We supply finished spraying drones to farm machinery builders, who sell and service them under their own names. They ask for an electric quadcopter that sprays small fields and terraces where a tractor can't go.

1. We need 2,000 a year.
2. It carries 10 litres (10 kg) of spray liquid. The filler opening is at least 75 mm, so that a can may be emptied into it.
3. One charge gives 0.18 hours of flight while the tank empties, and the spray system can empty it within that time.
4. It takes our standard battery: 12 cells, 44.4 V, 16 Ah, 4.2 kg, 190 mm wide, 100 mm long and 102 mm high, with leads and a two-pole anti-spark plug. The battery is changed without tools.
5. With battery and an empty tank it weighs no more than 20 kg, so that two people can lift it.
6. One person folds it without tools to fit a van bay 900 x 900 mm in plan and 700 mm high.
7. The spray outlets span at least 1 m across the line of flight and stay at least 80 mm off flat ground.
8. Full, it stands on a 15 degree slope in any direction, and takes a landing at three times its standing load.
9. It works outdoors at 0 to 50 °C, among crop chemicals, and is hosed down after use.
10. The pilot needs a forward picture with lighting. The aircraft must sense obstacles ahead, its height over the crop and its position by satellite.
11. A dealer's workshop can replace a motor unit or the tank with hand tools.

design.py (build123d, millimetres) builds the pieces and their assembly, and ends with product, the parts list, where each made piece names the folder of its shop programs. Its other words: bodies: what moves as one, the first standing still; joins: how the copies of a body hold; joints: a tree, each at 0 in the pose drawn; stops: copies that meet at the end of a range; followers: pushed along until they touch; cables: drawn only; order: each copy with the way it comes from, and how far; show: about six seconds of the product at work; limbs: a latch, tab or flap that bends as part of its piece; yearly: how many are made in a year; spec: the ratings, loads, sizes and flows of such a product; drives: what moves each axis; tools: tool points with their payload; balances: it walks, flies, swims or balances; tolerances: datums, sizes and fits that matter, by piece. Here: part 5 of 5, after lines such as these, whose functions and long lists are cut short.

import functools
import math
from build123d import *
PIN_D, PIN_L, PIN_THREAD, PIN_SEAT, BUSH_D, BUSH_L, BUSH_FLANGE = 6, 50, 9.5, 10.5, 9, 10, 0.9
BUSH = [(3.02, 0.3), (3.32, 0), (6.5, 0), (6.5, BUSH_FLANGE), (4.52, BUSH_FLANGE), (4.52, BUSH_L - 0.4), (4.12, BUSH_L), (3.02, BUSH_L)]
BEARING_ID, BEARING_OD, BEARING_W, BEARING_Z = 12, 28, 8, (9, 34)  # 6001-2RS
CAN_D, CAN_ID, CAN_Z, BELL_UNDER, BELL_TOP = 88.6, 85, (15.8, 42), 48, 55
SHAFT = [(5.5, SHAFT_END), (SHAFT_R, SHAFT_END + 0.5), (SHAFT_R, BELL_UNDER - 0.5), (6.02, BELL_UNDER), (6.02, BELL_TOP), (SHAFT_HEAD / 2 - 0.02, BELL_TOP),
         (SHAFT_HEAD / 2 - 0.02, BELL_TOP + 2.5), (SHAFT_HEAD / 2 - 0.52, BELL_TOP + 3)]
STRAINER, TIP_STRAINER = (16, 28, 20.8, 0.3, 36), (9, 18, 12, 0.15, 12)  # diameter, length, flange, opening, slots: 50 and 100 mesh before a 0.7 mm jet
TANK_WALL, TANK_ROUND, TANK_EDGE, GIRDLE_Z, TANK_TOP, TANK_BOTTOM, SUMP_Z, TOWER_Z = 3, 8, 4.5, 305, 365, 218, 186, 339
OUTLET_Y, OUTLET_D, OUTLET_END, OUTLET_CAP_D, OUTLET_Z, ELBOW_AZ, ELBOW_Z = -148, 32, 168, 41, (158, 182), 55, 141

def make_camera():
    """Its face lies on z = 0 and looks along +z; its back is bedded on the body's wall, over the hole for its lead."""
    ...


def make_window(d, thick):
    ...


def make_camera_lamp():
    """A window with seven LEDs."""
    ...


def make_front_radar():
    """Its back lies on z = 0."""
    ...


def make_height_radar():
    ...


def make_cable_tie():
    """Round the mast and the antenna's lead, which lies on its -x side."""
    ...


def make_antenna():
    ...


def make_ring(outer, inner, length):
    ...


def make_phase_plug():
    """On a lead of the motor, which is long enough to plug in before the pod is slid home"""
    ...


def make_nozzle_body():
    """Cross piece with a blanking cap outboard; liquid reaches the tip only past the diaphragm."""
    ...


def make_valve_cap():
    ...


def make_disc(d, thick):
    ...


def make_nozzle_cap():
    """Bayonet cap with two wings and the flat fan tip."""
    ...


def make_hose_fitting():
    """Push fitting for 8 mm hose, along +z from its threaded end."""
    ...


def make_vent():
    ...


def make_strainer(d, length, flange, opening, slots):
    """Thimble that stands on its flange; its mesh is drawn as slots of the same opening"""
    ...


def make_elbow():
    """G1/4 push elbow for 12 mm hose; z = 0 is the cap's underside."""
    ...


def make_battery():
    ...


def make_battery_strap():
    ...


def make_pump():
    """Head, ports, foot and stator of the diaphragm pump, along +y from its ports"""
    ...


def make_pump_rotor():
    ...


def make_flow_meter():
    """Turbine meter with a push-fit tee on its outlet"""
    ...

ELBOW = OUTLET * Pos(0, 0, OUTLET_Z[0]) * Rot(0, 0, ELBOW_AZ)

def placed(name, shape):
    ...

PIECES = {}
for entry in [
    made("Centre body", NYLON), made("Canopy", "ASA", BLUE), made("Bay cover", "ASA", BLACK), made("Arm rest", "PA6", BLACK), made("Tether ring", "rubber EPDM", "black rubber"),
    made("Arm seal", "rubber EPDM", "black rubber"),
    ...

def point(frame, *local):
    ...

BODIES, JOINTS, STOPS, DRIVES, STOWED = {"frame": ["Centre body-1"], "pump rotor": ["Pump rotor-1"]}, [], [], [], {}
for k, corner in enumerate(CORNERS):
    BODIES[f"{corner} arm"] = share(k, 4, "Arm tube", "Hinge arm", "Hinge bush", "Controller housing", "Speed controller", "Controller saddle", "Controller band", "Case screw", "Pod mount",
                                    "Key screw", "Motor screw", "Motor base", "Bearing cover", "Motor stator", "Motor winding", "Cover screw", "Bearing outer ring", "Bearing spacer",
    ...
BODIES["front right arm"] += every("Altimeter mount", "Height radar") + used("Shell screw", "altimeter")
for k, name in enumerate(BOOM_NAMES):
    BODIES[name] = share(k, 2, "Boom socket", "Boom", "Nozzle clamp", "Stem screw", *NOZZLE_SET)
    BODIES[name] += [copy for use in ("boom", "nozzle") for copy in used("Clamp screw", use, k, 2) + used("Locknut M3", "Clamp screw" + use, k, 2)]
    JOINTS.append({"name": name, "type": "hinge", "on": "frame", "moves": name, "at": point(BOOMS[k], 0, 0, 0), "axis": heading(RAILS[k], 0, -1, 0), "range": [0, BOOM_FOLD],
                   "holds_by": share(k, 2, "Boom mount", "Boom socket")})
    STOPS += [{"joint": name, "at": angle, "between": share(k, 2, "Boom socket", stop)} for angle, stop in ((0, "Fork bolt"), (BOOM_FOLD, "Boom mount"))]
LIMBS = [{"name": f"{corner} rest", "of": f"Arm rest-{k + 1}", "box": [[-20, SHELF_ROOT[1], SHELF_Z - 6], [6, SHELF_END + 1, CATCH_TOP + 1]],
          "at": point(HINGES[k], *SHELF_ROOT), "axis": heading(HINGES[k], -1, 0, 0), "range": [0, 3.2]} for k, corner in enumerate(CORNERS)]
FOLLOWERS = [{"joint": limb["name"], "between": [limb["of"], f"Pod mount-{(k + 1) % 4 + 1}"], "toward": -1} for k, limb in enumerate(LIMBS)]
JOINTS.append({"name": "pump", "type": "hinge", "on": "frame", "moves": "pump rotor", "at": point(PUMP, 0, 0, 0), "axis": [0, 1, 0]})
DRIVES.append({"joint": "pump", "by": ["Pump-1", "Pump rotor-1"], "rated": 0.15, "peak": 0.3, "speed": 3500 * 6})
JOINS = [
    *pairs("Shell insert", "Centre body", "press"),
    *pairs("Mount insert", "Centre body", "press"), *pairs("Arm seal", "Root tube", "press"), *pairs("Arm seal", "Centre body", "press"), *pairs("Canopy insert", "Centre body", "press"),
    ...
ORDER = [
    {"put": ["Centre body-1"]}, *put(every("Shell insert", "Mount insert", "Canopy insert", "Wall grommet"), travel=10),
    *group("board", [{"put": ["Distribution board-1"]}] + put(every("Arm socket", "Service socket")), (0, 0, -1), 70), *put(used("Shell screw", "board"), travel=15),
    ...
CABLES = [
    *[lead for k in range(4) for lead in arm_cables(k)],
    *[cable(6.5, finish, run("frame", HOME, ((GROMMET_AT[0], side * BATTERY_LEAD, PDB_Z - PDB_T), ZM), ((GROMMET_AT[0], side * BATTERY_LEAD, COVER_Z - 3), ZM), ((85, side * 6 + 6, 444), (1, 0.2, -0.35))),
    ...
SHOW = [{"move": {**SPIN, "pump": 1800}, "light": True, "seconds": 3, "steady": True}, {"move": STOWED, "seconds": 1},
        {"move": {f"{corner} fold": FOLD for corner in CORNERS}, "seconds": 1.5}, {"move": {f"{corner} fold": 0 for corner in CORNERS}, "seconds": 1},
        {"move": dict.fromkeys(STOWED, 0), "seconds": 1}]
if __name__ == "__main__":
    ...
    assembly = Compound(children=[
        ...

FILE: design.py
        *placed("Phase plug", make_phase_plug()),  # Phase plug
        *placed("Camera", make_camera()),  # Camera
        *placed("Camera lamp", make_camera_lamp()),  # Camera lamp
        *placed("Camera lens", make_window(11, 1)),  # Camera lens
        *placed("Front radar", make_front_radar()),  # Front radar
        *placed("Height radar", make_height_radar()),  # Height radar
        *placed("GNSS antenna", make_antenna()),  # GNSS antenna
        *placed("Cable tie", make_cable_tie()),  # Cable tie
        *placed("Battery", make_battery()),  # Battery
        *placed("Battery strap", make_battery_strap()),  # Battery strap
        *placed("Pump", make_pump()),  # Pump
        *placed("Pump rotor", make_pump_rotor()),  # Pump rotor
        *placed("Flow meter", make_flow_meter()),  # Flow meter
        *placed("Nozzle body", make_nozzle_body()),  # Nozzle body
        *placed("Nozzle cap", make_nozzle_cap()),  # Nozzle cap
        *placed("Valve cap", make_valve_cap()),  # Valve cap
        *placed("Valve diaphragm", make_disc(19, 1.2)),  # Valve diaphragm
        *placed("Valve spring", make_ring(9, 7.6, 7)),  # Valve spring
        *placed("Hose fitting", make_hose_fitting()),  # Hose fitting
        *placed("Fitting collet", make_ring(14.5, 8, 4)),  # Fitting collet
        *placed("Outlet elbow", make_elbow()),  # Outlet elbow
        *placed("Elbow collet", make_ring(19, 12, 3)),  # Elbow collet
        *placed("Strainer", make_strainer(*STRAINER)),  # Strainer
        *placed("Tip strainer", make_strainer(*TIP_STRAINER)),  # Tip strainer
        *placed("Vent", make_vent()),  # Vent
    ])

product = {
    "name": "Agricultural spraying quadcopter drone", "yearly": 2000, "balances": True,
    "pieces": PIECES, "bodies": BODIES, "joins": JOINS, "joints": JOINTS, "stops": STOPS, "drives": DRIVES, "cables": CABLES, "order": ORDER, "show": SHOW,
    "limbs": LIMBS, "followers": FOLLOWERS,
    "tolerances": {"Rotor shaft": {"features": [{"at": [SHAFT[1][0], 0, 25], "size": "js6"}, {"at": [SHAFT[3][0], 0, BELL_TOP - 3], "size": "js6"}]},
                   "Hinge bush": {"features": [{"at": [BUSH[4][0], 0, BUSH_L / 2], "size": "js6"}]},
                   "Motor base": {"features": [{"at": [BEARING_OD / 2, 0, 25], "size": "H7"}]}, "together": [["Centre body", "Root tube"]]},
    # the payload is the 10 litres of liquid, taken as one mass in the tank
    "tools": [{"on": "Tank-1", "at": [0, -20, 285], "payload_kg": 10}],
    # watts and rpm are the means of a flight at the budgeted 15.9 kg: 3900 W at 2850 rpm with a full tank, 2000 W at 2300 rpm with an empty one;
    # at the 18.3 kg reached, it is 4600 W full and 2400 W empty, a mean of 3500 W
    "spec": {"grams": 15900, "volts": 44.4, "watts": 3000, "run_hours": 0.18, "use": "outdoor", "celsius": [0, 50], "rpm": 2500,
             # the flow is listed from the sump to the elbow; from there hoses lead it through pump and meter to the nozzles
             "flows": [{"of": "water", "bar": 0.02, "in": [0, OUTLET_Y, SUMP_Z + 20], "out": point(ELBOW, 22, 0, ELBOW_Z - OUTLET_Z[0])}]}}
